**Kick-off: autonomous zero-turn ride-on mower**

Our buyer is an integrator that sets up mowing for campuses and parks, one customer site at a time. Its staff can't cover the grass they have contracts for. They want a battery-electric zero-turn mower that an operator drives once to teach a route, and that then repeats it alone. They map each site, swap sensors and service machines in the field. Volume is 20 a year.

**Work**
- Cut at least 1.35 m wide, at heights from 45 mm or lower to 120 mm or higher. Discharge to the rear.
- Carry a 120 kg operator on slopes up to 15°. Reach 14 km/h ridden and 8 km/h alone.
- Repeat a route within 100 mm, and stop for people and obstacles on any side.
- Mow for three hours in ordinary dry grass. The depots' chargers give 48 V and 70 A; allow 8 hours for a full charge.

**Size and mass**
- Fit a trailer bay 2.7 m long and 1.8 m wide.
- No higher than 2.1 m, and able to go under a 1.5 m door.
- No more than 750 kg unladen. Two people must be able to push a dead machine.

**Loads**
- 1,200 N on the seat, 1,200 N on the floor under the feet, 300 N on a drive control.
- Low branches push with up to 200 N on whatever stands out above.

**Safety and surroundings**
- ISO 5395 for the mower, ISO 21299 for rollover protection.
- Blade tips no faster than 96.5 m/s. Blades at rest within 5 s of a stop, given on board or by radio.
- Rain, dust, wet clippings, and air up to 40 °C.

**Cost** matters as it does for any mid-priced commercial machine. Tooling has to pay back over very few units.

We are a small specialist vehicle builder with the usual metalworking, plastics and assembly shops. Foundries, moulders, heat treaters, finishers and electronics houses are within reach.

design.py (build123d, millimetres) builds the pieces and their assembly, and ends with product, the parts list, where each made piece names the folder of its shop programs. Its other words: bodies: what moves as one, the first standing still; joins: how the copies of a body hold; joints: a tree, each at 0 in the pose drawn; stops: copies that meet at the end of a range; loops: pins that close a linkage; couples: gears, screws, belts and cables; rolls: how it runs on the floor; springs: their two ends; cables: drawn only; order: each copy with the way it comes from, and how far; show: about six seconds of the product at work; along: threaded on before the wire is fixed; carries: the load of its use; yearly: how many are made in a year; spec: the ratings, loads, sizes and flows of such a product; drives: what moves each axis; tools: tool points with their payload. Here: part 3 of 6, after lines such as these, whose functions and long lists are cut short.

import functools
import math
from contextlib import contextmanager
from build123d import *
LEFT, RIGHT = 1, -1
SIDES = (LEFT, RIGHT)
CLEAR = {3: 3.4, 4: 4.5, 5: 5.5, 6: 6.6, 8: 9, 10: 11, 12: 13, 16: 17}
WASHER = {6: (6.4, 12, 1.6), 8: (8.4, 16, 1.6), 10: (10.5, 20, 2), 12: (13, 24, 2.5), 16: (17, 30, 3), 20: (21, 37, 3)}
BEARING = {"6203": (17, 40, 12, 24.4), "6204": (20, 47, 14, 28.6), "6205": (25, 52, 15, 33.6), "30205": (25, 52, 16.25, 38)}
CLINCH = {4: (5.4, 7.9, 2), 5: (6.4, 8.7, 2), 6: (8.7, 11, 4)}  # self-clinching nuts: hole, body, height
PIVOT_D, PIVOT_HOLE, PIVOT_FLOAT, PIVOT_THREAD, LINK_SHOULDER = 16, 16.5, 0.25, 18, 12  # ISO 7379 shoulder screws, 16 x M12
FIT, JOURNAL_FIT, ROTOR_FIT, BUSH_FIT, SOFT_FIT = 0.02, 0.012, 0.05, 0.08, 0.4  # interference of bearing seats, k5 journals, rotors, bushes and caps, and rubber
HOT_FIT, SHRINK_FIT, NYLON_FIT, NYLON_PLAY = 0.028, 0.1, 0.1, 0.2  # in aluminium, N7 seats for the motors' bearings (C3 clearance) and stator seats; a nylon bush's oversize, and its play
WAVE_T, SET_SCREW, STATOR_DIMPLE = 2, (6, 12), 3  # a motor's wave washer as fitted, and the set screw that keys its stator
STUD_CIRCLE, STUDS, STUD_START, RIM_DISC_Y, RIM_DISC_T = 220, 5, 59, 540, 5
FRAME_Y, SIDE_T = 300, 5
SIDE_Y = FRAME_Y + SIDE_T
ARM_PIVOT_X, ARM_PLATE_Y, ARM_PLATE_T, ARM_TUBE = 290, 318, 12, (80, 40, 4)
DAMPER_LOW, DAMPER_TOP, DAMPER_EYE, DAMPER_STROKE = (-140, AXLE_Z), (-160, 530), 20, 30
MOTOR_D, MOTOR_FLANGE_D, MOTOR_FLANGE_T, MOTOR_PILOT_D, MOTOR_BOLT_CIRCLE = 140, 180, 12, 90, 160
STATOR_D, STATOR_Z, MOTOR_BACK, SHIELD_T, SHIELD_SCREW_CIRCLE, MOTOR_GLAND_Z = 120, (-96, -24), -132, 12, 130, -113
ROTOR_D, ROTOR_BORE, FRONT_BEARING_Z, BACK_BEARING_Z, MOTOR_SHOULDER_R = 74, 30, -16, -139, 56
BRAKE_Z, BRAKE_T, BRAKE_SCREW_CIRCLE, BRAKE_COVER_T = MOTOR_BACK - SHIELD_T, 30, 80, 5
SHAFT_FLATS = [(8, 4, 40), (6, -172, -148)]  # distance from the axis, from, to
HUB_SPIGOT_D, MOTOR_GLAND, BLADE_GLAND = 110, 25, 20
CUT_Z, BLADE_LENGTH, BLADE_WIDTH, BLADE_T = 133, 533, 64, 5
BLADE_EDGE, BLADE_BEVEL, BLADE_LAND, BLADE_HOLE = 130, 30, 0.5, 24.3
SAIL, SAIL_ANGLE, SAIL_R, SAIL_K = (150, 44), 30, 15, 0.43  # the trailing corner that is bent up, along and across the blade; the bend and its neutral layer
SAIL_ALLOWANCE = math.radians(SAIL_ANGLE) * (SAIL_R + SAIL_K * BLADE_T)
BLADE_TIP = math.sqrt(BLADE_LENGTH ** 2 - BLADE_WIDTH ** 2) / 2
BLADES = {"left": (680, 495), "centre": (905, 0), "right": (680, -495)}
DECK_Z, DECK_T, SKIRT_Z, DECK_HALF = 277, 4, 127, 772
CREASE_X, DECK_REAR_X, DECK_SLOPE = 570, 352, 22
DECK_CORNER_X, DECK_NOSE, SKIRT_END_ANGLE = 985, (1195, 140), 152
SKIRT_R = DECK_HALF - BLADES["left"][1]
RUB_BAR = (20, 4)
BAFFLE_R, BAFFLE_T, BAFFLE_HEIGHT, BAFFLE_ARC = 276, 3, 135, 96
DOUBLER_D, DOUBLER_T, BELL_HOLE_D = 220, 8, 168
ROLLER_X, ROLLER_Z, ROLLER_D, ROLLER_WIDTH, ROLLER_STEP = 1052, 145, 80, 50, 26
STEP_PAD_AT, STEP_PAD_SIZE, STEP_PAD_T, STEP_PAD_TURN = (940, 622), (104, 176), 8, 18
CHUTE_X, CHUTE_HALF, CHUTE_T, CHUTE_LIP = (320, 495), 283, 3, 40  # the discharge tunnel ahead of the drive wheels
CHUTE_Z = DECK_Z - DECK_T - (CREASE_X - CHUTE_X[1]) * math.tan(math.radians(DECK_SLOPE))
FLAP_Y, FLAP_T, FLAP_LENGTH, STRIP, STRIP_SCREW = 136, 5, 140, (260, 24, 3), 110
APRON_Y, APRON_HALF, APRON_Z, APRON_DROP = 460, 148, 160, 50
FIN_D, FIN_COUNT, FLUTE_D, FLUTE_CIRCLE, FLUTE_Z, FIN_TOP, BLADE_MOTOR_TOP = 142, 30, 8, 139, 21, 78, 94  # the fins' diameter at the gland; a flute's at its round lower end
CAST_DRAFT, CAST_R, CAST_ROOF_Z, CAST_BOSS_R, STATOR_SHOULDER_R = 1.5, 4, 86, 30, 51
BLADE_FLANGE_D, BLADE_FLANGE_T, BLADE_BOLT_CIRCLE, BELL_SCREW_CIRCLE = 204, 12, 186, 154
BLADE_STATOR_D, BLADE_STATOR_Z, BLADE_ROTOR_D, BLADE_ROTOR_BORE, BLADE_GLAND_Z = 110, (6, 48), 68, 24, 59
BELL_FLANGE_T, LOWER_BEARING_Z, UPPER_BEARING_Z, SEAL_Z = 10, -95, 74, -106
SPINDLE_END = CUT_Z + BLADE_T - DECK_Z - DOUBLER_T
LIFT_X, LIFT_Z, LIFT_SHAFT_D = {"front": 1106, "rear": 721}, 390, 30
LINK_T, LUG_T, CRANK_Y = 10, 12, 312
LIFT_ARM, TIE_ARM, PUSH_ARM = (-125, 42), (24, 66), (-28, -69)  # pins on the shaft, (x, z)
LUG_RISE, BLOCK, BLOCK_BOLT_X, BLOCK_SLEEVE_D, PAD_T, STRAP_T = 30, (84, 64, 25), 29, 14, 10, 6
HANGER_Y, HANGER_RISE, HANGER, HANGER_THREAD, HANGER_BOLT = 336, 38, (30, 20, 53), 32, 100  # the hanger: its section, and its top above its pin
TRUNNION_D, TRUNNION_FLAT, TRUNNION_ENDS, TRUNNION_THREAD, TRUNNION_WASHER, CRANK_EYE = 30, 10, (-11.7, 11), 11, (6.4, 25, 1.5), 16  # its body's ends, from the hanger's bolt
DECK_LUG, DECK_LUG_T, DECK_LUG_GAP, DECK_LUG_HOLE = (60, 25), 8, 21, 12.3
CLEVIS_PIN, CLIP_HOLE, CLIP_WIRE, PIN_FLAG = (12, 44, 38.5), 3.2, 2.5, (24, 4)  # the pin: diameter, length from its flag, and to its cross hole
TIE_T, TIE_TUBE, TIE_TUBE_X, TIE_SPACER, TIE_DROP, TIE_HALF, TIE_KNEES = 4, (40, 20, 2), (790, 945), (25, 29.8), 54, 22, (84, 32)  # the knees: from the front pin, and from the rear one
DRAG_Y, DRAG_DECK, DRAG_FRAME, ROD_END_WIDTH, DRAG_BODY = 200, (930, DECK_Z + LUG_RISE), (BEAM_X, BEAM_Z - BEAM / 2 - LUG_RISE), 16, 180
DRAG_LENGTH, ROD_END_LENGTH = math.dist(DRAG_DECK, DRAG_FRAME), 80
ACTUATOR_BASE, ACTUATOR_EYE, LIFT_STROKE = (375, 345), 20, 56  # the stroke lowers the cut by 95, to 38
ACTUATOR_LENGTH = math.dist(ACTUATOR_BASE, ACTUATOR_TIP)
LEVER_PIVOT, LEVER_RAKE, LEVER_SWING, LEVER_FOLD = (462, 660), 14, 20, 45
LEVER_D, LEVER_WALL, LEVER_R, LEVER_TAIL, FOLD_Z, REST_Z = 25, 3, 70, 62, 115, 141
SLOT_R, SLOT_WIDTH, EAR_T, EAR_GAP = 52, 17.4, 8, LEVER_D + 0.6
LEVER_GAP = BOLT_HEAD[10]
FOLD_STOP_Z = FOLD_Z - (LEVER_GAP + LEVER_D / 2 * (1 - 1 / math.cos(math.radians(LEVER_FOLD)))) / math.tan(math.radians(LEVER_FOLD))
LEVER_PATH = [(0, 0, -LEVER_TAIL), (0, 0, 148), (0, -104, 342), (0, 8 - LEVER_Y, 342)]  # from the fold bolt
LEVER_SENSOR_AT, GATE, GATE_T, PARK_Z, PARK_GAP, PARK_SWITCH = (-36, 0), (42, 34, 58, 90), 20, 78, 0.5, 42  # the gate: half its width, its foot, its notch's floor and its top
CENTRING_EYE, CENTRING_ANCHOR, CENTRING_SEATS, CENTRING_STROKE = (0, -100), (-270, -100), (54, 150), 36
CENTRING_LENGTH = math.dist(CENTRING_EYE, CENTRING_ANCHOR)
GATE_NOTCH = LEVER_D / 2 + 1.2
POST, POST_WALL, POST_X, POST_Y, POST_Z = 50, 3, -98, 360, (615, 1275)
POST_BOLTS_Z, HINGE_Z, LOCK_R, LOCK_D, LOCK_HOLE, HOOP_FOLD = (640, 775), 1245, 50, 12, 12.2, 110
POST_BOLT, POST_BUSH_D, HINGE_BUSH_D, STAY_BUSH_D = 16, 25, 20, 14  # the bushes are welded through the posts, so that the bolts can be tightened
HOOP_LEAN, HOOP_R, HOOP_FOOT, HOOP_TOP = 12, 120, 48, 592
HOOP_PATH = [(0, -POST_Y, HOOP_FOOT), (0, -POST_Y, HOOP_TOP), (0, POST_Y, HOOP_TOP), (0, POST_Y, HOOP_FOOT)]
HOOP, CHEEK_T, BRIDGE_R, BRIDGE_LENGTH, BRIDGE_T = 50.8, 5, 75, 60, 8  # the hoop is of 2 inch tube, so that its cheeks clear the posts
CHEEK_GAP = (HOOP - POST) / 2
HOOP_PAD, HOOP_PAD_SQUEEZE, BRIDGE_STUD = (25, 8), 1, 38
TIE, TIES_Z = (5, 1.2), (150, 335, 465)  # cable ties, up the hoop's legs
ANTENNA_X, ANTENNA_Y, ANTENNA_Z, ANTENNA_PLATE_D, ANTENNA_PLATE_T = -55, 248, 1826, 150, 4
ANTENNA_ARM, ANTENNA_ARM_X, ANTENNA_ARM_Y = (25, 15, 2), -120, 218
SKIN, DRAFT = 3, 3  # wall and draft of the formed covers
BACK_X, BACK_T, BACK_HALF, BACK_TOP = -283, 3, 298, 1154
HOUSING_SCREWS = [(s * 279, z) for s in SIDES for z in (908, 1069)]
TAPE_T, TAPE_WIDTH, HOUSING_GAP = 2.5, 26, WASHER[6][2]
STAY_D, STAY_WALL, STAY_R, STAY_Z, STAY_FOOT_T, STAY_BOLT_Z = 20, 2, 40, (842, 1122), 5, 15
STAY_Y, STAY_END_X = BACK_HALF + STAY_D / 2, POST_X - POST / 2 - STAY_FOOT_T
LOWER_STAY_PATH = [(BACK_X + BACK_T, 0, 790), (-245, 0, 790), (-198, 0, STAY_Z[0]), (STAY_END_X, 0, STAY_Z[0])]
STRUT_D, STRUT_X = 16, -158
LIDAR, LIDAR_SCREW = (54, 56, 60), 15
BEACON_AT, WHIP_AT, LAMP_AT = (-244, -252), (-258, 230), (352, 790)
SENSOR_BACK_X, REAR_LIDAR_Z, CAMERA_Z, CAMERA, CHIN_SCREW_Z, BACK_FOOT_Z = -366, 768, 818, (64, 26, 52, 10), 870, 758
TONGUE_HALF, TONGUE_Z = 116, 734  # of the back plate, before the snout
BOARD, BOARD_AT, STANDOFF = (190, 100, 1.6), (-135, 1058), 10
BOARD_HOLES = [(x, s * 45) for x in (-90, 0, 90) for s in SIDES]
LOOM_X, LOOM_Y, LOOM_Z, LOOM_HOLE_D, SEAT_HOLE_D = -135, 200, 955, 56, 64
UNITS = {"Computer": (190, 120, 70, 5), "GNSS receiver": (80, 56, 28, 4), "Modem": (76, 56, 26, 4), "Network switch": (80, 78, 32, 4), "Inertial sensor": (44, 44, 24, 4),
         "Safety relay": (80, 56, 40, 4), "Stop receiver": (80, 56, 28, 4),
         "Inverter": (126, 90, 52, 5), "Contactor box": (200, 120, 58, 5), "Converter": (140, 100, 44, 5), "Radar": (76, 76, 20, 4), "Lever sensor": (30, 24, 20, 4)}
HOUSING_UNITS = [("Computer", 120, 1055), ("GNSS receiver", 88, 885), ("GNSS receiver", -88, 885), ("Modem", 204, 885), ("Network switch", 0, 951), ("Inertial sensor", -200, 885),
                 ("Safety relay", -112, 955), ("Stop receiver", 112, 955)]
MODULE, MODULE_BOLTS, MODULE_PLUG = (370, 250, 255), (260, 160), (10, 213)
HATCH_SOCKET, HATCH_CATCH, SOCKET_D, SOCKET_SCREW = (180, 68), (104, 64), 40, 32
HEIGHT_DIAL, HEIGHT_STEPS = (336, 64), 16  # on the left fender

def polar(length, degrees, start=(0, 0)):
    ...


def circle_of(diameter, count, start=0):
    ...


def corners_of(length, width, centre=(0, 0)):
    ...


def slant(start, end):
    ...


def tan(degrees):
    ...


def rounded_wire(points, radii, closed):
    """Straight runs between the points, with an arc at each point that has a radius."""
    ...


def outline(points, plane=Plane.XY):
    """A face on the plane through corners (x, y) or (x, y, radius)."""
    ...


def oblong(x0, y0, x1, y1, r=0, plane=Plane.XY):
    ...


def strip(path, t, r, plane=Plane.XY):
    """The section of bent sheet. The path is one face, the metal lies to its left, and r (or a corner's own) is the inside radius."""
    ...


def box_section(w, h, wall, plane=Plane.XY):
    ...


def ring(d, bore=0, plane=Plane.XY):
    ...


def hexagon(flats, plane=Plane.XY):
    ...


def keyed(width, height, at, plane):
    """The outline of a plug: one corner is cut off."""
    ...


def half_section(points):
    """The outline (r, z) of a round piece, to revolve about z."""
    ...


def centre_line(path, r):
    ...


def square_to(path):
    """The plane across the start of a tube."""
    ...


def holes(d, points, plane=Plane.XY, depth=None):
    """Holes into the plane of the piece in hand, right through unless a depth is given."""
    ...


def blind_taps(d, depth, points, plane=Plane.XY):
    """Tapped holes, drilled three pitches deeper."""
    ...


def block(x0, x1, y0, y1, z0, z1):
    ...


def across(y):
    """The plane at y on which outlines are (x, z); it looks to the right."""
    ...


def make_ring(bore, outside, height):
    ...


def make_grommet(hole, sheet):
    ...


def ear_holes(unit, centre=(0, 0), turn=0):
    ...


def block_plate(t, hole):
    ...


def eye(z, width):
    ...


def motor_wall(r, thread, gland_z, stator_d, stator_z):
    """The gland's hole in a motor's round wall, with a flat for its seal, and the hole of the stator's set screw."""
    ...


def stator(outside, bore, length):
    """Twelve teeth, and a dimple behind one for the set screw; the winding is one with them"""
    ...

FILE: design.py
def make_traction_stator():
    return stator(STATOR_D, ROTOR_D + 1.6, STATOR_Z[1] - STATOR_Z[0])


def make_traction_rotor():
    return make_ring(ROTOR_BORE, ROTOR_D, STATOR_Z[1] - STATOR_Z[0])


def d_bore(d, flat):
    return ring(d) & oblong(-d, -d, flat, d)


def make_brake_body():
    """Coil, springs and armature, with the disc's room at its front; it hangs below z = 0."""
    with BuildPart() as part:
        revolve(half_section([(16, 0), (52, 0), (52, -BRAKE_T), (14, -BRAKE_T), (14, -13), (34, -13), (34, -6.6), (16, -6.6)]), Axis.Z)
        holes(CLEAR[5], circle_of(BRAKE_SCREW_CIRCLE, 3))
        holes(3, circle_of(44, 2, 90), Plane((0, 0, -BRAKE_T), z_dir=(0, 0, -1)), 8)
    return part.part


def make_brake_disc():
    with BuildPart() as part:
        revolve(half_section([(0, -4.5), (13, -4.5), (13, -7), (33, -7), (33, -12.6), (13, -12.6), (13, -24), (0, -24)]), Axis.Z)
        extrude(d_bore(15.02, SHAFT_FLATS[1][0] + 0.02), -30, mode=Mode.SUBTRACT)
    return part.part


def make_encoder():
    with BuildPart() as part:
        extrude(ring(54), 3)
        extrude(ring(34), 9)
        holes(CLEAR[3], circle_of(44, 2, 90))
    return part.part


def planets(orbit, d, z0, z1):
    """Three planets on their pins; without teeth"""
    return [Solid.make_cylinder(d / 2, z1 - z0, Plane((*p, z0))) for p in circle_of(2 * orbit, 3)]


def make_hub_spindle():
    """The planetary hub's fixed part, from the arm plate outward, with its main bearing and output planets. Its spigot passes through the plate, and has the register for the motor's pilot."""
    spigot, register, end = HUB_SPIGOT_D / 2, MOTOR_PILOT_D / 2, 1 - ARM_PLATE_T
    with BuildPart() as part:
        revolve(half_section([(24, -5), (register, -5), (register, end + 0.5), (register + 0.5, end), (spigot - 0.5, end), (spigot, end + 0.5), (spigot, 0),
                              (MOTOR_FLANGE_D / 2, 0), (MOTOR_FLANGE_D / 2, 16), (62, 16, 5), (62, 120), (66, 120), (66, 130), (75, 130), (75, 160), (66, 160), (66, 170), (9.2, 170), (9.2, 160),
                              (50, 120), (50, 30), (24, 30)]), Axis.Z)
        add([*planets(48, 16, 170, 174), *planets(48, 63, 174, 204)])
        holes(10, circle_of(MOTOR_BOLT_CIRCLE, 6), Plane.XY.offset(16), 16)
    return part.part

def make_hub_housing():
    """The turning ring-gear housing with its wheel flange, studs and cover."""
    face = RIM_DISC_Y - ARM_PLATE_Y - ARM_PLATE_T
    with BuildPart() as part:
        revolve(half_section([(66.2, 122), (88, 122), (88, face - 12), (124, face - 12), (124, face), (93, face), (93, 252, 4), (84, 252), (84, 249), (8.05, 249), (8.05, 245.5), (12.1, 245.5), (12.1, 243), (80, 243),
                              (80, 166), (70, 166), (70, 160.2), (75.1, 160.2), (75.1, 129.8), (66.2, 129.8)]), Axis.Z)
        add([Solid.make_cylinder(6, 24, Plane((*p, face))) for p in circle_of(STUD_CIRCLE, STUDS, STUD_START)])
        extrude(hexagon(14, Plane((-40, -45, 249))), 4)
    return part.part


def make_hub_disconnect():
    """The dial in the hub's cover. Half a turn, from detent to detent, frees the wheel from the gears and the brake, for towing; without its clutch"""
    with BuildPart() as part:
        revolve(half_section([(0, 243), (12, 243), (12, 245.4), (8, 245.4), (8, 249.1), (32, 249.1), (30, 256), (0, 256)]), Axis.Z)
        holes(12, [(s * 17, 0) for s in SIDES], Plane.XY.offset(256), 5)
    return part.part


def make_hub_carrier():
    """The input stage's carrier and planets, on the output sun."""
    with BuildPart() as part:
        revolve(half_section([(9.2, 170.1), (16, 170.1), (16, 207), (58, 207), (58, 215), (9.2, 215)]), Axis.Z)
        add([*planets(46, 14, 215, 218), *planets(46, 67, 218, 236)])
    return part.part


def make_hub_sun():
    with BuildPart() as part:
        revolve(half_section([(0, -6), (15, -6), (15, 36), (9, 42), (9, 215.1), (12, 215.1), (12, 242.5), (0, 242.5)]), Axis.Z)
        extrude(d_bore(19.02, SHAFT_FLATS[0][0] + 0.02), SHAFT_FLATS[0][2] - ARM_PLATE_T, both=True, mode=Mode.SUBTRACT)
    return part.part


# ---------------------------------------------------------------- deck

def skirt_path():
    """The outer face of the left skirt, from its rear end to the middle of the nose."""
    centre, rest = BLADES["left"], (SKIRT_END_ANGLE - 90) / 2
    end = polar(12, SKIRT_END_ANGLE + 90, polar(SKIRT_R, SKIRT_END_ANGLE, centre))
    return [end, (centre[0] - SKIRT_R * tan(rest), DECK_HALF, SKIRT_R - DECK_T), (DECK_CORNER_X, DECK_HALF, 8), (*DECK_NOSE, 8), (DECK_NOSE[0], 0)]


def deck_slope():
    """The underside of the deck's sloping rear panel; its x runs forward and up from the crease."""
    return Plane((CREASE_X, 0, DECK_Z - DECK_T), x_dir=(1, 0, tan(DECK_SLOPE)), z_dir=(-tan(DECK_SLOPE), 0, 1))


def make_deck_top():
    """Behind the outer blades it folds down to the skirts' lower edge; between them it is cut away for the discharge tunnel."""
    under, (cx, cy) = DECK_Z - DECK_T, BLADES["left"]
    lip_x, (end_x, end_y) = DECK_REAR_X + DECK_T, skirt_path()[0]

    def edge(x):
        return cy + math.sqrt(SKIRT_R ** 2 - (cx - x) ** 2)

    def on_slope(x, y):
        return (x - CREASE_X) / math.cos(math.radians(DECK_SLOPE)), y

    crease, ear, wall = edge(CREASE_X), ROLLER_X + 6, end_y - DECK_T
    front = [(ear, DECK_HALF), (ear, DECK_HALF - 68), (DECK_CORNER_X + 24, DECK_HALF - 68), DECK_NOSE, (DECK_NOSE[0], 0)]
    with BuildSketch() as flat:
        with BuildLine():
            RadiusArc((CREASE_X + 4, crease), (cx, DECK_HALF), SKIRT_R)
            Polyline((cx, DECK_HALF), *front, (CREASE_X + 4, 0), (CREASE_X + 4, crease))
        make_face()
        mirror(about=Plane.XZ)
    with BuildSketch() as slope:
        with BuildLine():
            tail = [on_slope(*p) for p in ((CHUTE_X[1], 0), (CHUTE_X[1], CHUTE_HALF), (lip_x + 12, CHUTE_HALF), (lip_x + 12, wall), (end_x + 2, wall), (end_x + 2, end_y))]
            ThreePointArc(tail[-1], on_slope(490, edge(490)), (-4, crease))
            Polyline((-4, crease), (-4, 0), *tail)
        make_face()
        mirror(about=Plane.XZ)
    corner = (lip_x, under - (CREASE_X - lip_x) * tan(DECK_SLOPE))
    with BuildPart() as part:
        extrude(Plane.XY.offset(under) * flat.sketch, DECK_T, dir=(0, 0, 1))
        extrude(deck_slope() * slope.sketch, DECK_T, dir=deck_slope().z_dir)
        extrude(strip([polar(-4, DECK_SLOPE, (CREASE_X, under)), (CREASE_X, under), (CREASE_X + 4, under)], DECK_T, 8, Plane.XZ), crease, both=True)
        for s in SIDES:
            extrude(strip([(lip_x, SKIRT_Z), corner, polar(30, DECK_SLOPE, corner)], DECK_T, 8, across(s * CHUTE_HALF)), wall - CHUTE_HALF, dir=(0, s, 0))
        holes(BELL_HOLE_D + 36, BLADES.values())
        holes(CLEAR[6], [(s * APRON_Y + k * STRIP_SCREW, APRON_Z) for s in SIDES for k in SIDES], Plane.YZ.offset(lip_x), DECK_T)
        holes(CLEAR[8], [(STEP_PAD_AT[0], s * STEP_PAD_AT[1]) for s in SIDES])
    return part.part


def make_deck_corner():
    """Closes the deck from the skirt's end to the rear wall."""
    end = skirt_path()[0][0]
    top = [(x, deck_slope().origin.Z + (x - CREASE_X) * tan(DECK_SLOPE) + DECK_T / math.cos(math.radians(DECK_SLOPE))) for x in (end, DECK_REAR_X)]
    with BuildPart() as part:
        extrude(outline([(DECK_REAR_X, SKIRT_Z), (end, SKIRT_Z), top[0], (*top[1], 8)]), DECK_T)
    return part.part


def chute_lip():
    """The upper face of the tunnel's lip, in line with the flap's screws; its y runs forward and up."""
    x, z = polar(14 - CHUTE_LIP, DECK_SLOPE, (CHUTE_X[0] - 8, CHUTE_Z))
    return Plane((x, 0, z), x_dir=(0, -1, 0), z_dir=deck_slope().z_dir).offset(CHUTE_T)


def make_chute():
    """Roof and walls of the discharge tunnel."""
    (rear, front), half, wall_x = CHUTE_X, CHUTE_HALF - CHUTE_T, DECK_REAR_X + DECK_T
    nose, knee = front - DECK_T * math.sin(math.radians(DECK_SLOPE)), (rear - 8, CHUTE_Z)
    with BuildPart() as part:
        extrude(strip([(-half, SKIRT_Z), (-half, CHUTE_Z), (half, CHUTE_Z), (half, SKIRT_Z)], CHUTE_T, 4, Plane.YZ.offset(rear)), nose - rear)
        extrude(outline([(wall_x, SKIRT_Z - 1), (wall_x, CHUTE_Z - (front - wall_x) * tan(DECK_SLOPE)), (front - 24 / tan(DECK_SLOPE), CHUTE_Z - 24), (front, CHUTE_Z - 24), (front, SKIRT_Z - 1)], Plane.XZ),
                400, both=True, mode=Mode.SUBTRACT)
        extrude(strip([polar(-CHUTE_LIP, DECK_SLOPE, knee), knee, (rear + 10, CHUTE_Z)], CHUTE_T, 4, Plane.XZ), half - 8, both=True)
        holes(CLEAR[6], [(s * FLAP_Y + k * STRIP_SCREW, 0) for s in SIDES for k in SIDES], chute_lip(), CHUTE_T)
    return part.part


def make_left_skirt():
    """Its top edge follows the deck's slope round the rolled corner."""
    centre, under = BLADES["left"], DECK_Z - DECK_T
    start = math.degrees(math.acos((CREASE_X - centre[0]) / SKIRT_R)) - 3

    def above(angle):
        z = under - (CREASE_X - polar(SKIRT_R, angle, centre)[0]) * tan(DECK_SLOPE)
        return oblong(SKIRT_R - 20, z, SKIRT_R + 20, DECK_Z + 20, 0, Plane((*centre, 0), x_dir=(*polar(1, angle), 0), z_dir=(*polar(1, angle - 90), 0)))

    with BuildPart() as part:
        extrude(strip(skirt_path()[::-1], DECK_T, 8, Plane.XY.offset(SKIRT_Z)), under - SKIRT_Z)
        loft([above(start + k * (SKIRT_END_ANGLE + 5 - start) / 6) for k in range(7)], mode=Mode.SUBTRACT)
    return part.part


def make_right_skirt():
    with BuildPart() as part:
        add(make_left_skirt())
        mirror(about=Plane.XZ, mode=Mode.REPLACE)
    return part.part


def make_rub_bar():
    end, corner = skirt_path()[:2]
    with BuildPart() as part:
        extrude(strip([end, (*corner[:2], SKIRT_R), (DECK_CORNER_X - 45, DECK_HALF)], RUB_BAR[1], 8), RUB_BAR[0] / 2, both=True)
    return part.part


def make_baffle():
    reach = BAFFLE_R / math.cos(math.radians(BAFFLE_ARC / 2))
    ends = [polar(10, s * (BAFFLE_ARC / 2 + 90), polar(BAFFLE_R, s * BAFFLE_ARC / 2)) for s in SIDES]
    with BuildPart() as part:
        extrude(strip([ends[0], (reach, 0), ends[1]], BAFFLE_T, BAFFLE_R), -BAFFLE_HEIGHT)
    return part.part


def make_doubler():
    with BuildPart() as part:
        extrude(ring(DOUBLER_D, BELL_HOLE_D), DOUBLER_T)
        holes(8, circle_of(BLADE_BOLT_CIRCLE, 4, 45))
    return part.part


def make_roller_bracket():
    top = DECK_Z - ROLLER_Z
    with BuildPart() as part:
        extrude(outline([(-105, -6, 4), (-20, -6, 6), (-16, -18, 8), (20, -18, 12), (20, 2 * ROLLER_STEP + 14, 12), (6, 2 * ROLLER_STEP + 30, 8), (6, top, 3), (-105, top, 3)]), SIDE_T)
        holes(12, [(0, k * ROLLER_STEP) for k in range(3)])
    return part.part


def make_roller():
    r = ROLLER_D / 2
    with BuildPart() as part:
        revolve(half_section([(8.2, 0), (r - 8, 0), (r, 8), (r, ROLLER_WIDTH - 8.3), (r - 8, ROLLER_WIDTH - 0.3), (8.2, ROLLER_WIDTH - 0.3)]), Axis.Z)
    return part.part


def step_pad_outline():
    return [(i * STEP_PAD_SIZE[0] / 2, j * STEP_PAD_SIZE[1] / 2, 8) for i, j in ((-1, -1), (1, -1), (1, 1), (-1, 1))]


def make_step_pad():
    with BuildPart() as part:
        extrude(outline(step_pad_outline()), STEP_PAD_T)
        holes(15, [(i * 24 + 12 * (j % 2), j * 23) for j in range(-3, 4) for i in range(-2, 2) if (i, j) != (0, 0) and (j % 2 or i > -2)])
        Hole(CLEAR[8] / 2)
    return part.part


def flap_sheet(half, top, bottom, t):
    with BuildPart() as part:
        extrude(oblong(-half, bottom, half, top, 3), t)
        holes(CLEAR[6], [(s * STRIP_SCREW, 0) for s in SIDES])
    return part.part


def make_flap():
    """Two of these carry the tunnel's roof on, and turn the clippings down to the turf."""
    return flap_sheet(FLAP_Y - 1, 14, -FLAP_LENGTH, FLAP_T)


def make_apron():
    """Trails behind a steel rear wall, and catches what bounces under it."""
    return flap_sheet(APRON_HALF, 14, -APRON_DROP, FLAP_T)


def make_flap_strip():
    length, width, t = STRIP
    return flap_sheet(length / 2, width / 2, -width / 2, t)


def finned_outside():
    """The housing's skin as it is cast, from the flange up to the axis."""
    def wall(z):
        return FIN_D / 2 + (BLADE_GLAND_Z - z) * tan(CAST_DRAFT), z

    return [(*wall(BLADE_FLANGE_T), 3), (*wall(FIN_TOP - 8), 3), (FIN_D / 2 - 8, FIN_TOP, 3), (FIN_D / 2 - 12, BLADE_MOTOR_TOP, 5), (0, BLADE_MOTOR_TOP)]


def finned_inside():
    """The room over the stator as it is cast, from the face of the bearing's boss to the stator's shoulder."""
    lean = tan(2 * CAST_DRAFT)
    return [(CAST_BOSS_R, UPPER_BEARING_Z, 2), (CAST_BOSS_R + (CAST_ROOF_Z - UPPER_BEARING_Z) * lean, CAST_ROOF_Z, CAST_R),
            (STATOR_SHOULDER_R - (CAST_ROOF_Z - BLADE_STATOR_Z[1]) * lean, CAST_ROOF_Z, CAST_R), (STATOR_SHOULDER_R, BLADE_STATOR_Z[1])]


def flutes():
    """The gaps between the fins, which widen upward; a land is left for the gland."""
    r, rise = FLUTE_D / 2, BLADE_MOTOR_TOP - FLUTE_Z
    floor = FLUTE_Z - r
    flute = Solid.revolve(half_section([(0, floor), (r, floor, r - 0.5), (r + rise * tan(CAST_DRAFT), BLADE_MOTOR_TOP), (0, BLADE_MOTOR_TOP)]), 360, Axis.Z)
    return [Rot(0, 0, (k + 0.5) * 360 / FIN_COUNT) * Pos(FLUTE_CIRCLE / 2, 0) * flute for k in range(1, FIN_COUNT - 1)]


def make_finned_housing():
    """A casting, heated to 150 C and shrunk on its stator. The upper bearing slides in its seat, against a wave washer."""
    flange, bore, seat = BLADE_FLANGE_D / 2, (BLADE_STATOR_D - SHRINK_FIT) / 2, BEARING["6204"][1] / 2 + FIT / 2
    roof, mouth = UPPER_BEARING_Z + BEARING["6204"][2] + WAVE_T, BLADE_STATOR_D / 2 + 0.02
    with BuildPart() as part:
        revolve(half_section([(mouth + 0.5, 0), (flange - 0.5, 0), (flange, 0.5), (flange, BLADE_FLANGE_T), *finned_outside(), (0, roof), (seat, roof), (seat, UPPER_BEARING_Z + 0.5),
                              (seat + 0.5, UPPER_BEARING_Z), *finned_inside(), (bore, BLADE_STATOR_Z[1]), (bore, BLADE_STATOR_Z[0] - 1), (mouth, BLADE_STATOR_Z[0] - 2), (mouth, 0.5)]), Axis.Z)
        add(flutes(), mode=Mode.SUBTRACT)
        holes(CLEAR[8], circle_of(BLADE_BOLT_CIRCLE, 4, 45))
        holes(5, circle_of(BELL_SCREW_CIRCLE, 4))
        motor_wall(FIN_D / 2, BLADE_GLAND, BLADE_GLAND_Z, BLADE_STATOR_D, BLADE_STATOR_Z)
    return part.part


def make_bell():
    r, spigot, seat = BELL_HOLE_D / 2 - 1, BLADE_STATOR_D / 2 - 0.02, (BEARING["6205"][1] - HOT_FIT) / 2
    with BuildPart() as part:
        revolve(half_section([(28, 3), (spigot - 0.5, 3), (spigot, 2.5), (spigot, 0), (r, 0), (r, 1 - BELL_FLANGE_T), (r - 1, -BELL_FLANGE_T), (46, -BELL_FLANGE_T), (34, -24), (34, SEAL_Z + 1), (33, SEAL_Z),
                              (21.5, SEAL_Z), (21, SEAL_Z + 0.5), (21, SEAL_Z + 7), (19, SEAL_Z + 7), (19, LOWER_BEARING_Z), (seat, LOWER_BEARING_Z), (seat, LOWER_BEARING_Z + 18), (28, LOWER_BEARING_Z + 24)]), Axis.Z)
        holes(CLEAR[5], circle_of(BELL_SCREW_CIRCLE, 4))
    return part.part


def make_spindle():
    lower, upper, rotor = BEARING["6205"][0] / 2 + JOURNAL_FIT / 2, BEARING["6204"][0] / 2 + JOURNAL_FIT / 2, BLADE_ROTOR_BORE / 2 + ROTOR_FIT / 2
    top, pilot = UPPER_BEARING_Z + BEARING["6204"][2], SPINDLE_END - BLADE_T + 0.5
    with BuildPart() as part:
        revolve(half_section([(0, pilot), (11.5, pilot), (12, pilot + 0.5), (12, SPINDLE_END), (30, SPINDLE_END), (30, SPINDLE_END + 10), (15, SPINDLE_END + 18), (15, LOWER_BEARING_Z), (lower, LOWER_BEARING_Z),
                              (lower, LOWER_BEARING_Z + 14), (12.4, LOWER_BEARING_Z + 15), (12.4, BLADE_STATOR_Z[0]), (rotor, BLADE_STATOR_Z[0]), (rotor, BLADE_STATOR_Z[1]), (11.7, BLADE_STATOR_Z[1] + 2),
                              (11.7, UPPER_BEARING_Z), (upper, UPPER_BEARING_Z), (upper, top - 0.5), (upper - 0.5, top), (0, top)]), Axis.Z)
        blind_taps(12, 26, [(0, 0)], Plane((0, 0, pilot), z_dir=(0, 0, -1)))
    return part.part


def make_spindle_sleeve():
    """Stands on the lower bearing and carries the rotor, so that the blade can't draw the spindle down."""
    return make_ring(25, 32, BLADE_STATOR_Z[0] - LOWER_BEARING_Z - BEARING["6205"][2])


def make_blade_stator():
    return stator(BLADE_STATOR_D, BLADE_ROTOR_D + 1.6, BLADE_STATOR_Z[1] - BLADE_STATOR_Z[0])


def make_blade_rotor():
    return make_ring(BLADE_ROTOR_BORE, BLADE_ROTOR_D, BLADE_STATOR_Z[1] - BLADE_STATOR_Z[0])


def make_blade_washer():
    return make_ring(CLEAR[12], 60, 6)


def sail_plane():
    """At the root of a sail's bend, on the blade's underside; its x runs along the bend to the tip."""
    return Plane((BLADE_TIP - SAIL[0], BLADE_WIDTH / 2, 0), x_dir=(SAIL[0], -SAIL[1], 0), z_dir=(0, 0, 1))


def blade_flat():
    with BuildPart() as part:
        extrude(oblong(-BLADE_TIP, -BLADE_WIDTH / 2, BLADE_TIP, BLADE_WIDTH / 2), BLADE_T)
        Hole(BLADE_HOLE / 2)
    return part.part


def blade_blank():
    """The blade before its edges are ground: a bar of full width, with the trailing corner of each tip bent up along a diagonal."""
    half, tip, length, skew = BLADE_WIDTH / 2, BLADE_TIP, math.hypot(*SAIL), SAIL[1] / SAIL[0]
    axis, allowance = Axis((0, 0, BLADE_T + SAIL_R), (1, 0, 0)), SAIL_ALLOWANCE
    root, end = allowance / skew, length - allowance * skew
    with BuildPart() as sail:
        loft([oblong(k * root, 0, length + k * (end - length), BLADE_T, 0, Plane.XZ).rotate(axis, k * SAIL_ANGLE) for k in (0, 0.25, 0.5, 0.75, 1)])
        corner = outline([(root, 0), (end, 0), (SAIL[0] ** 2 / length, SAIL[0] * SAIL[1] / length - allowance)]).rotate(axis, SAIL_ANGLE)
        extrude(corner, BLADE_T)
    side = [(tip, -half), (tip, half - SAIL[1]), (tip - SAIL[0], half)]
    with BuildPart() as part:
        extrude(outline([*side, *[(-x, -y) for x, y in side]]), BLADE_T)
        add([(sail_plane() * sail.part).rotate(Axis.Z, turn) for turn in (0, 180)])
        Hole(BLADE_HOLE / 2)
    return part.part


def make_blade():
    """Turns clockwise from above, a ground edge leading at each tip."""
    half = BLADE_WIDTH / 2
    bevel = outline([(-half, BLADE_LAND), (-half + (BLADE_T - BLADE_LAND) / tan(BLADE_BEVEL), BLADE_T), (-half, BLADE_T)], Plane.YZ.offset(BLADE_TIP - BLADE_EDGE))
    with BuildPart() as part:
        add(blade_blank())
        extrude([bevel, bevel.rotate(Axis.Z, 180)], BLADE_EDGE, mode=Mode.SUBTRACT)
    return part.part


# ---------------------------------------------------------------- deck lift

def make_lift_shaft():
    return make_ring(0, LIFT_SHAFT_D, 2 * (CRANK_Y + LUG_T))


def arms_from_hub(hub, *pins):
    """A hub at the origin with a tapered arm to each pin."""
    with BuildSketch() as sketch:
        Circle(hub)
        for pin in pins:
            angle = slant((0, 0), pin)
            spread = 90 - math.degrees(math.asin((hub - 18) / math.hypot(*pin)))
            add(outline([polar(hub, angle - spread), polar(18, angle - spread, pin), polar(18, angle + spread, pin), polar(hub, angle + spread)]))
            with Locations(pin):
                Circle(18)
    return sketch.sketch


def make_bell_crank():
    with BuildPart() as part:
        extrude(arms_from_hub(27, LIFT_ARM, TIE_ARM), LUG_T, dir=(0, 0, 1))
        Hole(LIFT_SHAFT_D / 2 + 0.15)
        holes(CRANK_EYE, [LIFT_ARM])
    return part.part


def make_push_lever():
    with BuildPart() as part:
        extrude(arms_from_hub(27, PUSH_ARM), LUG_T, dir=(0, 0, 1))
        Hole(LIFT_SHAFT_D / 2 + 0.15)
        holes(12, [PUSH_ARM])
    return part.part


def make_bearing_half():
    """Half of a split plain bearing; the shaft lies along z."""
    length, width, height = BLOCK
    with BuildPart() as part:
        add(block(-length / 2, length / 2, 0, height, -width / 2, width / 2))
        Hole(LIFT_SHAFT_D / 2 + 0.1)
        holes(BLOCK_SLEEVE_D + 0.5, [(s * BLOCK_BOLT_X, 0) for s in SIDES], Plane.XZ)
    return part.part


def make_block_sleeve():
    """The bolt clamps this, not the plastic."""
    return make_ring(CLEAR[8], BLOCK_SLEEVE_D, 2 * BLOCK[2])


def make_block_strap():
    return block_plate(STRAP_T, CLEAR[8])


def make_hanger():
    """Pinned between two lugs of the deck. Its bolt sets the height of that corner, and slides up through the trunnion when the deck rides a bump."""
    length, width, top = HANGER
    with BuildPart() as part:
        extrude(oblong(-length / 2, -width / 2, length / 2, width / 2, 0, Plane.XY.offset(top)), -top - length / 2)
        blind_taps(12, HANGER_THREAD, [(0, 0)], Plane.XY.offset(top))
        holes(CLEVIS_PIN[0] + 0.2, [(0, 0)], Plane.XZ)
    return part.part


def make_trunnion():
    """Turns in the crank's eye. The hanger's bolt passes through it along y, with its head on the flat."""
    r, (shoulder, end), spigot = TRUNNION_D / 2, TRUNNION_ENDS, CRANK_EYE / 2 - 0.07
    foot = CRANK_Y - HANGER_Y - 0.3
    with BuildPart() as part:
        revolve(half_section([(0, foot), (spigot - 0.5, foot), (spigot, foot + 0.5), (spigot, shoulder), (r, shoulder), (r, end - 1.5), (r - 1.5, end), (0, end)]), Axis.Z)
        add(block(-r, r, TRUNNION_FLAT, r, shoulder, end), mode=Mode.SUBTRACT)
        holes(CLEAR[12], [(0, 0)], Plane.XZ)
        blind_taps(6, TRUNNION_THREAD, [(0, 0)], Plane((0, 0, foot), z_dir=(0, 0, -1)))
    return part.part


def make_deck_lug():
    length, top = DECK_LUG
    with BuildPart() as part:
        extrude(outline([(-length / 2, -HANGER_RISE), (length / 2, -HANGER_RISE), (length / 2, top, 5), (-length / 2, top, 5)]), DECK_LUG_T)
        Hole(DECK_LUG_HOLE / 2)
    return part.part


def make_clevis_pin():
    d, length, cross = CLEVIS_PIN
    with BuildPart() as part:
        revolve(half_section([(0, PIN_FLAG[1]), (d / 2, PIN_FLAG[1]), (d / 2, 1.5 - length), (d / 2 - 1.5, -length), (0, -length)]), Axis.Z)
        holes(CLIP_HOLE, [(0, -cross)], Plane.YZ)
    return part.part


def make_pin_flag():
    """Welded on the pin's inner end. It reaches down to the deck, so that the pin stands still in the thin lugs and the hanger turns on it."""
    width, t = PIN_FLAG
    with BuildPart() as part:
        extrude(oblong(0.5 - HANGER_RISE, -width / 2, width / 2, width / 2, 2), t)
        Hole(CLEVIS_PIN[0] / 2 + 0.1)
    return part.part


def make_spring_clip():
    """Its straight leg lies along x in the pin's cross hole, and its bowed leg grips the pin."""
    bow = (CLEVIS_PIN[0] + CLIP_WIRE) / 2
    path = [(-22, 0), (28, 0), (28, 14), (14, 14), (7, 3.9), (0, bow + 0.6), (-7, 3.9), (-20, 10)]
    with BuildPart() as part:
        sweep(ring(CLIP_WIRE, 0, Plane.YZ.offset(path[0][0])), rounded_wire(path, [0, 6, 6, 6, 3, bow, 3, 0], False))
    return part.part


def make_tie_bar():
    """Two of these, with a length of box section between them and a spacer through each eye, join the cranks of one side; it is cranked to pass under the front trunnion."""
    span, (front, rear), half = LIFT_X["rear"] - LIFT_X["front"], TIE_KNEES, TIE_HALF
    top, bottom = half - TIE_DROP, -half - TIE_DROP
    with BuildPart() as part:
        extrude(outline([(half, half, 18), (-20, half, 20), (-front, top, 20), (span + rear + 14, top, 12), (span + half, half, 16), (span - half, half, 18), (span - half, -half, 20),
                         (span + rear - 14, bottom, 24), (28 - front, bottom, 30), (half, -12, 20)]), TIE_T)
        holes(TIE_SPACER[0] + 0.3, [(0, 0), (span, 0)])
    return part.part


def make_tie_tube():
    with BuildPart() as part:
        extrude(box_section(*TIE_TUBE, Plane.YZ), TIE_TUBE_X[1] - TIE_TUBE_X[0])
    return part.part


def make_tie_spacer():
    """Stands proud of both plates, so that only its turned faces run between the crank's boss and the screw's head."""
    return make_ring(PIVOT_HOLE, *TIE_SPACER)


def make_drag_link():
    """Set for length by screwing a rod end in or out."""
    with BuildPart() as part:
        revolve(half_section([(0, 0), (10, 0), (10, 16), (14, 34), (14, DRAG_BODY - 34), (10, DRAG_BODY - 16), (10, DRAG_BODY), (0, DRAG_BODY)]), Axis.Z)
        blind_taps(12, 28, [(0, 0)], Plane.XY.offset(DRAG_BODY))
        blind_taps(12, 28, [(0, 0)], Plane((0, 0, 0), z_dir=(0, 0, -1)))
        holes(8, [(0, DRAG_BODY / 2)], Plane.XZ)
    return part.part


def make_rod_end():
    with BuildPart() as part:
        add(eye(0, ROD_END_WIDTH))
        revolve(half_section([(0, 12), (7.5, 12), (7.5, 30), (6, 30), (6, ROD_END_LENGTH), (0, ROD_END_LENGTH)]), Axis.Z)
    return part.part


def make_actuator_body():
    """From its base eye, along z, with the motor beside the tube."""
    with BuildPart() as part:
        add(eye(0, ACTUATOR_EYE))
        revolve(half_section([(0, 12), (9, 12), (9, 34), (24, 34), (24, 236), (14.1, 236), (14.1, 60), (0, 60)]), Axis.Z)
        extrude(oblong(-30, -90, 30, 26, 24, Plane.XY.offset(34)), 24)
        extrude(ring(58, 0, Plane((0, -60, 58))), 120)
    return part.part


def make_actuator_rod():
    with BuildPart() as part:
        revolve(half_section([(0, 60), (14, 60), (14, ACTUATOR_LENGTH - 40), (9, ACTUATOR_LENGTH - 36), (9, ACTUATOR_LENGTH - 12), (0, ACTUATOR_LENGTH - 12)]), Axis.Z)
        add(eye(ACTUATOR_LENGTH, ACTUATOR_EYE))
    return part.part


# ---------------------------------------------------------------- lap bars

def make_lever_plate():
    """The slot's ends stop the lever, and the window's top edge the folded bar; the centring damper takes hold of its tail."""
    top, tail = REST_Z + 14, CENTRING_EYE[1] - 18
    arc = LEVER_SWING - math.degrees((SLOT_WIDTH - PIVOT_D - 0.06) / 2 / SLOT_R)
    with BuildPart() as part:
        extrude(outline([(28, top, 8), (-28, top, 8), (-28, 40, 20), (-46, 4, 14), (-44, -62, 14), (-14, tail, 12), (14, tail, 12), (44, -62, 14), (28, 0, 20)]), LINK_T)
        extrude(oblong(-EAR_GAP / 2, FOLD_Z - LEVER_TAIL - 4, EAR_GAP / 2, FOLD_STOP_Z, 2), LINK_T, mode=Mode.SUBTRACT)
        Hole(PIVOT_HOLE / 2)
        with BuildSketch():
            SlotArc(Edge.make_three_point_arc(*[polar(SLOT_R, k * arc - 90) for k in (-1, 0, 1)]), SLOT_WIDTH)
        extrude(amount=LINK_T, mode=Mode.SUBTRACT)
        holes(10, [(0, REST_Z)])
        holes(12, [CENTRING_EYE])
    return part.part


def gate_blank():
    (half, foot, floor, top), notch = GATE, GATE_NOTCH
    with BuildPart() as part:
        extrude(outline([(-half, foot, 6), (half, foot, 6), (half, top, 4), (notch, top, 2), (notch, floor, 3), (-notch, floor, 3), (-notch, top, 2), (-half, top, 4)]), GATE_T)
    return part.part


def make_gate():
    """The bar folds out only in neutral, where its tail swings into this notch."""
    with BuildPart() as part:
        add(gate_blank())
        holes(12, [(0, 0)], Plane((-GATE[0], PARK_Z, GATE_T / 2), z_dir=(-1, 0, 0)), GATE[0])
    return part.part


def make_park_switch():
    """Its face lies at the origin, and its body along z."""
    return make_ring(0, 12, PARK_SWITCH)


def make_lever_ear():
    with BuildPart() as part:
        extrude(outline([(-30, -LEVER_GAP - LEVER_D / 2), (30, -LEVER_GAP - LEVER_D / 2), (22, 14, 13), (-22, 14, 13)]), EAR_T)
        Hole(4.2)
    return part.part


def make_centring_body():
    """From the anchor's eye, along z. The preloaded spring lies between two shoulders of the body and two of the rod, so that a push either way must first lift it off; without the oil damper"""
    low, high = CENTRING_SEATS
    floor, roof = low - 3 - CENTRING_STROKE, high + 3 + CENTRING_STROKE
    with BuildPart() as part:
        revolve(half_section([(0, 12), (9, 12), (9, 20), (10, 24), (10, roof + 6), (4.05, roof + 6), (4.05, roof), (6.6, roof), (6.6, high), (8.5, high), (8.5, low), (6.6, low), (6.6, floor), (0, floor)]), Axis.Z)
        add(eye(0, DAMPER_EYE) - block(-20, 20, -20, 20, 12, 20))
    return part.part


def make_centring_rod():
    low, high = CENTRING_SEATS
    with BuildPart() as part:
        revolve(half_section([(0, low - 3), (6.5, low - 3), (6.5, low), (4, low), (4, high), (6.5, high), (6.5, high + 3), (4, high + 3), (4, CENTRING_LENGTH - 12), (0, CENTRING_LENGTH - 12)]), Axis.Z)
        add(eye(CENTRING_LENGTH, DAMPER_EYE))
    return part.part


def make_lap_bar():
    with BuildPart() as part:
        sweep(ring(LEVER_D, LEVER_D - 2 * LEVER_WALL, square_to(LEVER_PATH)), centre_line(LEVER_PATH, LEVER_R))
        holes(8.2, [(0, 0)], Plane.YZ)
    return part.part


def make_grip():
    path = [Vector(LEVER_PATH[1]) + (Vector(LEVER_PATH[2]) - Vector(LEVER_PATH[1])) * 0.4, *LEVER_PATH[2:]]
    with BuildPart() as part:
        sweep(ring(35, LEVER_D + 0.1, square_to(path)), centre_line(path, LEVER_R))
    return part.part


# ---------------------------------------------------------------- roll bar

def make_post():
    with BuildPart() as part:
        extrude(box_section(POST, POST, POST_WALL, Plane.XY.offset(POST_Z[0])), POST_Z[1] - POST_Z[0])
        holes(POST_BUSH_D, [(0, z) for z in POST_BOLTS_Z], Plane.XZ)
        holes(HINGE_BUSH_D, [(0, HINGE_Z), (0, HINGE_Z - LOCK_R)], Plane.XZ)
        holes(STAY_BUSH_D, [(0, z + s * STAY_BOLT_Z) for z in STAY_Z for s in SIDES], Plane.YZ)
    return part.part


def make_post_bush():
    return make_ring(CLEAR[POST_BOLT], POST_BUSH_D, POST)


def make_hinge_bush():
    return make_ring(LOCK_HOLE, HINGE_BUSH_D, POST)


def make_stay_bush():
    return make_ring(CLEAR[8], STAY_BUSH_D, POST)


def make_post_spacer():
    """Welded all round to the side plate, and tapped for the post's bolts."""
    with BuildPart() as part:
        add(block(-POST / 2, POST / 2, 0, POST_Y - POST / 2 - SIDE_Y, POST_Z[0], POST_BOLTS_Z[1] + 25))
        holes(POST_BOLT, [(0, z) for z in POST_BOLTS_Z], Plane.XZ)
    return part.part


def make_hoop():
    with BuildPart() as part:
        sweep(box_section(HOOP, HOOP, POST_WALL, Plane(HOOP_PATH[0])), centre_line(HOOP_PATH, HOOP_R))
    return part.part


def make_cheek():
    with BuildPart() as part:
        extrude(outline([(-84, 30, 14), (-6, 112, 6), (50, 100, 6), (42, -96, 4), (-20, -96, 15)]), CHEEK_T)
        holes(LOCK_HOLE, [(0, 0), (0, -LOCK_R), polar(LOCK_R, 270 - HOOP_FOLD)])
    return part.part


def make_bridge():
    """Between the cheeks: behind, it carries the buffer and ends the fold; in front, it carries the pad that presses on the post when the hoop is up."""
    with BuildPart() as part:
        extrude(oblong(0, -POST / 2 - CHEEK_GAP, BRIDGE_LENGTH, POST / 2 + CHEEK_GAP), BRIDGE_T)
        holes(8, [(BRIDGE_STUD, 0)])
    return part.part


def make_buffer():
    with BuildPart() as part:
        revolve(half_section([(0, -10), (4, -10), (4, 0), (19, 0), (17, 24, 5), (9, 24), (8, 18), (0, 18)]), Axis.Z)
    return part.part


def make_hoop_pad():
    """Squeezed when the lock pin goes in, so that the hoop bears on its pins without play."""
    d, height = HOOP_PAD
    return studded([(d / 2, 0), (d / 2, height, 1), (0, height)], 8, 10)

def make_cable_tie():
    """Round a leg of the hoop and the antenna's lead on its inner face."""
    half, (width, t) = HOOP / 2, TIE
    inside = outline([(half, half, 6), (-half, half, 6), (-half, -half, 6), (-10, -half - 6, 3), (half, -half, 6)]) + oblong(-half, -half, half, half, 6)
    with BuildPart() as part:
        extrude(Face(inside.face().outer_wire().offset_2d(t)), width, dir=(0, 0, 1))
        add(block(10, 17, -half - 7, -half, -1, width + 1))
        extrude(inside, width + 2, both=True, mode=Mode.SUBTRACT)
    return part.part


def make_lock_pin():
    with BuildPart() as part:
        revolve(half_section([(0, -76), (4, -76), (LOCK_D / 2, -72), (LOCK_D / 2, 0), (16, 0), (16, 3), (8, 3), (8, 16, 2), (0, 16)]), Axis.Z)
        with Locations((0, -20, 10)):
            Torus(22, 2.5)
    return part.part


def hoop_back(z):
    """The x of the hoop's rear face at that height."""
    return POST_X + (z - HINGE_Z) * tan(HOOP_LEAN) - HOOP / 2 / math.cos(math.radians(HOOP_LEAN))


def make_antenna_plate():
    with BuildPart() as part:
        extrude(ring(ANTENNA_PLATE_D) & oblong(-100, -100, hoop_back(ANTENNA_Z) - ANTENNA_X, 100), ANTENNA_PLATE_T)
        Hole(CLEAR[12] / 2)
    return part.part


def make_antenna_arm():
    """Under the plate, from the hoop's rear face, which passes through the origin."""
    with BuildPart() as part:
        extrude(box_section(*ANTENNA_ARM, Plane.YZ.offset(10)), ANTENNA_ARM_X - hoop_back(ANTENNA_Z - ANTENNA_ARM[1] / 2) - 10)
        split(bisect_by=Plane((0, 0, 0), z_dir=(-1, 0, tan(HOOP_LEAN))))
    return part.part


def make_antenna():
    with BuildPart() as part:
        revolve(half_section([(0, -18), (6, -18), (6, 0), (34, 0), (32, 22, 8), (0, 24)]), Axis.Z)
    return part.part


# ---------------------------------------------------------------- housing stand and electrics

def back_plane(y=0, z=0):
    """The back plate's rear face; its x runs to the right."""
    return Plane((BACK_X, y, z), x_dir=(0, -1, 0), z_dir=(-1, 0, 0))


def make_back_plate():
    rear = Plane.YZ.offset(BACK_X)
    half = [(BACK_HALF - 8, BACK_TOP - 8), (BACK_HALF - 8, 810), (LAMP_AT[0] + 16, 810, 14), (LAMP_AT[0] + 16, 770, 14), (BACK_HALF - 8, 770), (BACK_HALF - 18, BACK_FOOT_Z),
            (TONGUE_HALF, BACK_FOOT_Z, 3), (TONGUE_HALF, TONGUE_Z, 3)]
    with BuildPart() as part:
        extrude(outline([*half, *[(-p[0], *p[1:]) for p in half[::-1]]], rear), BACK_T)
        extrude(strip([(BACK_X + 34, BACK_HALF), (BACK_X, BACK_HALF), (BACK_X, -BACK_HALF), (BACK_X + 34, -BACK_HALF)], BACK_T, 4, Plane.XY.offset(826)), BACK_TOP - 12 - 826)
        extrude(strip([(BACK_X + 80, BACK_TOP), (BACK_X, BACK_TOP), (BACK_X, 1100)], BACK_T, 4, Plane.XZ), BACK_HALF - 8, both=True)
        holes(CLINCH[6][0], HOUSING_SCREWS, rear)
        holes(CLEAR[8], [(s * LAMP_AT[0], LAMP_AT[1]) for s in SIDES], rear)
        holes(LOOM_HOLE_D, [(s * LOOM_Y, LOOM_Z) for s in SIDES], rear)
        for unit, y, z in HOUSING_UNITS:
            holes(CLINCH[UNITS[unit][3]][0], ear_holes(unit, (y, z)), rear)
        holes(4.2, [(BOARD_AT[0] + u, BOARD_AT[1] + v) for u, v in BOARD_HOLES], rear)
        holes(CLINCH[5][0], [(s * LIDAR_SCREW, CHIN_SCREW_Z) for s in SIDES], rear)
        holes(CLEAR[12], [BEACON_AT, WHIP_AT])
    return part.part


def make_housing_seal():
    """Foam tape all round the housing's rim, squeezed to the height of a washer at each screw."""
    y, top = BACK_HALF - 6, BACK_TOP - 7
    half = [(TONGUE_HALF - 1, TONGUE_Z), (TONGUE_HALF - 1, BACK_FOOT_Z), (y - 12, BACK_FOOT_Z), (y - 2, BACK_FOOT_Z + 12), (y - 2, 826), (y, 828), (y, top - 19), (y - 19, top)]
    with BuildPart() as part:
        extrude(outline([*half, *[(-a, b) for a, b in half[::-1]]], Plane.YZ.offset(BACK_X)), -TAPE_T)
        add(block(BACK_X, BACK_X - TAPE_T, TAPE_WIDTH - y, y - TAPE_WIDTH, BACK_FOOT_Z + TAPE_WIDTH, top - TAPE_WIDTH), mode=Mode.SUBTRACT)
        holes(WASHER[6][1] + 1, HOUSING_SCREWS, Plane.YZ)
    return part.part


def cable_entry(side):
    """A sealing grommet whose membrane is pierced for each cable of the loom, and grips it."""
    crossing = [(c["d"], a[1]) for c in CABLES for a, b in zip(c["through"], c["through"][1:]) if a[1][0] > BACK_X > b[1][0] and a[1][1] * side > 0]
    with BuildPart() as part:
        add(make_grommet(LOOM_HOLE_D + SOFT_FIT, BACK_T))
        extrude(ring(LOOM_HOLE_D - 2, 0, Plane.XY.offset(-2)), BACK_T + 4)
        for d, (_, y, z) in crossing:
            holes(d, [(side * LOOM_Y - y, z - LOOM_Z)])
    return part.part


def make_left_cable_entry():
    return cable_entry(LEFT)


def make_right_cable_entry():
    return cable_entry(RIGHT)


def make_upper_stay():
    with BuildPart() as part:
        extrude(ring(STAY_D, STAY_D - 2 * STAY_WALL, Plane.YZ), STAY_END_X - BACK_X - 8)
    return part.part


def make_lower_stay():
    with BuildPart() as part:
        sweep(ring(STAY_D, STAY_D - 2 * STAY_WALL, square_to(LOWER_STAY_PATH)), centre_line(LOWER_STAY_PATH, STAY_R))
    return part.part


def make_strut():
    return make_ring(STRUT_D - 2 * STAY_WALL, STRUT_D, STAY_Z[1] - STAY_Z[0] - STAY_D)


def make_stay_foot():
    """Drawn from the post's middle, with x toward the stay."""
    reach = POST_Y - STAY_Y
    with BuildPart() as part:
        extrude(outline([(-20, -28, 8), (22, -28, 10), (reach + 16, -14, 10), (reach + 16, 14, 10), (22, 28, 10), (-20, 28, 8)]), STAY_FOOT_T)
        holes(CLEAR[8], [(0, s * STAY_BOLT_Z) for s in SIDES])
    return part.part


def make_chin_bracket():
    """Holds the rear lidar and camera."""
    face = SENSOR_BACK_X
    with BuildPart() as part:
        extrude(strip([(face + 3, REAR_LIDAR_Z - 24), (face + 3, CHIN_SCREW_Z - 26), (BACK_X, CHIN_SCREW_Z - 26), (BACK_X, CHIN_SCREW_Z + 12)], 3, 4, Plane.XZ), 28, both=True)
        holes(CLEAR[4], [(s * LIDAR_SCREW, z) for s in SIDES for z in (REAR_LIDAR_Z, CAMERA_Z)], Plane.YZ)
        holes(CLEAR[5], [(s * LIDAR_SCREW, CHIN_SCREW_Z) for s in SIDES], Plane.YZ)
    return part.part


def make_lidar():
    """Looks along z; two screws hold its back."""
    width, height, depth = LIDAR
    with BuildPart() as part:
        extrude(oblong(-width / 2, -height / 2, width / 2, height / 2, 5), depth)
        extrude(oblong(-17, -21, 17, 21, 3, Plane.XY.offset(depth)), -3, mode=Mode.SUBTRACT)
        holes(4, [(s * LIDAR_SCREW, 0) for s in SIDES], Plane((0, 0, 0), x_dir=(1, 0, 0), z_dir=(0, 0, -1)), 10)
    return part.part


def make_lidar_window():
    with BuildPart() as part:
        extrude(oblong(-17, -21, 17, 21, 3, Plane.XY.offset(LIDAR[2] - 3)), 2)
    return part.part


def make_camera():
    width, height, depth, r = CAMERA
    with BuildPart() as part:
        extrude(oblong(-width / 2, -height / 2, width / 2, height / 2, r), depth)
        fillet(part.edges().group_by(Axis.Z)[-1], 2)
        revolve(half_section([(0, depth), (10.5, depth), (10.5, depth + 9), (9, depth + 10), (5.5, depth + 13), (0, depth + 14)]), Axis.Z)
        holes(4, [(s * LIDAR_SCREW, 0) for s in SIDES], Plane((0, 0, 0), x_dir=(1, 0, 0), z_dir=(0, 0, -1)), 10)
    return part.part


def make_controller_board():
    with BuildPart() as part:
        extrude(oblong(-BOARD[0] / 2, -BOARD[1] / 2, BOARD[0] / 2, BOARD[1] / 2), BOARD[2])
        holes(3.2, BOARD_HOLES)
    return part.part


def studded(profile, stud, length):
    """A round fitting on a threaded stud."""
    with BuildPart() as part:
        revolve(half_section([(0, -length), (stud / 2, -length), (stud / 2, 0), *profile]), Axis.Z)
    return part.part


def make_beacon():
    return studded([(37, 0), (37, 40), (38, 40), (38, 48), (35, 48), (33, 120, 26), (0, 120)], 12, 16)


def make_whip():
    return studded([(9, 0), (9, 10), (6.5, 14), (3, 108, 2), (0, 108)], 12, 16)


def make_lamp():
    return studded([(8, 0), (8, 8), (19, 26, 20), (17, 62, 30), (6, 84, 6), (0, 85)], 8, 16)


def make_mode_knob():
    return studded([(15, 0), (15, 8), (11, 10), (11, 13), (18, 15), (18, 35, 6), (0, 37)], 22, 46)


def make_height_dial():
    """Sets the cutting height; the ticks on its skirt are its detents, a quarter inch of cut apart."""
    with BuildPart() as part:
        add(studded([(22, 0), (22, 3), (14, 3), (13, 20, 3), (0, 20)], 22, 30))
        add([block(16, 21, -0.4, 0.4, 2.6, 3).rotate(Axis.Z, 18 * k) for k in range(HEIGHT_STEPS)], mode=Mode.SUBTRACT)
        add(block(3, 11, -0.6, 0.6, 19.6, 20), mode=Mode.SUBTRACT)
    return part.part


def make_key_switch():
    with BuildPart() as part:
        add(studded([(16, 0), (15, 12, 3), (0, 12)], 22, 46))
        extrude(oblong(-15, 11, 15, 28, 6, Plane.XZ), 3, both=True)
    return part.part


def make_blade_switch():
    return studded([(15, 0), (15, 8), (9, 10), (9, 15), (20, 24), (20, 32, 3), (0, 33)], 22, 46)


def make_stop_button():
    return studded([(17, 0), (17, 8), (12, 10), (12, 15), (20, 17), (20, 33, 10), (0, 35)], 22, 46)


def make_status_lamp():
    return studded([(14, 0), (20, 12), (20, 19, 4), (0, 21)], 22, 30)


def make_charge_socket():
    """Behind the fender's skin."""
    along = HATCH_CATCH[0] - HATCH_SOCKET[0], HATCH_CATCH[1] - HATCH_SOCKET[1]
    with BuildPart() as part:
        extrude(oblong(along[0] - 12, -26, 44, 26, 8), -8)
        extrude(ring(46), -52)
        extrude(ring(SOCKET_D - 1), SKIN)
        holes(8, circle_of(20, 3, 90), Plane.XY.offset(SKIN), 24)
        holes(5, [along, *[(s * SOCKET_SCREW, 0) for s in SIDES]], depth=8)
    return part.part


def make_battery_module():
    """Its keyed power socket looks along x."""
    length, width, height = MODULE
    with BuildPart() as part:
        extrude(oblong(-length / 2, -width / 2, length / 2, width / 2, 10), height)
        extrude(oblong(12 - length / 2, 12 - width / 2, length / 2 - 12, width / 2 - 12, 6, Plane.XY.offset(height)), -2, mode=Mode.SUBTRACT)
        extrude(keyed(60, 34, (0, MODULE_PLUG[1]), Plane.YZ.offset(length / 2)), MODULE_PLUG[0])
        holes(8, corners_of(*MODULE_BOLTS), Plane((0, 0, 0), x_dir=(1, 0, 0), z_dir=(0, 0, -1)), 16)
    return part.part
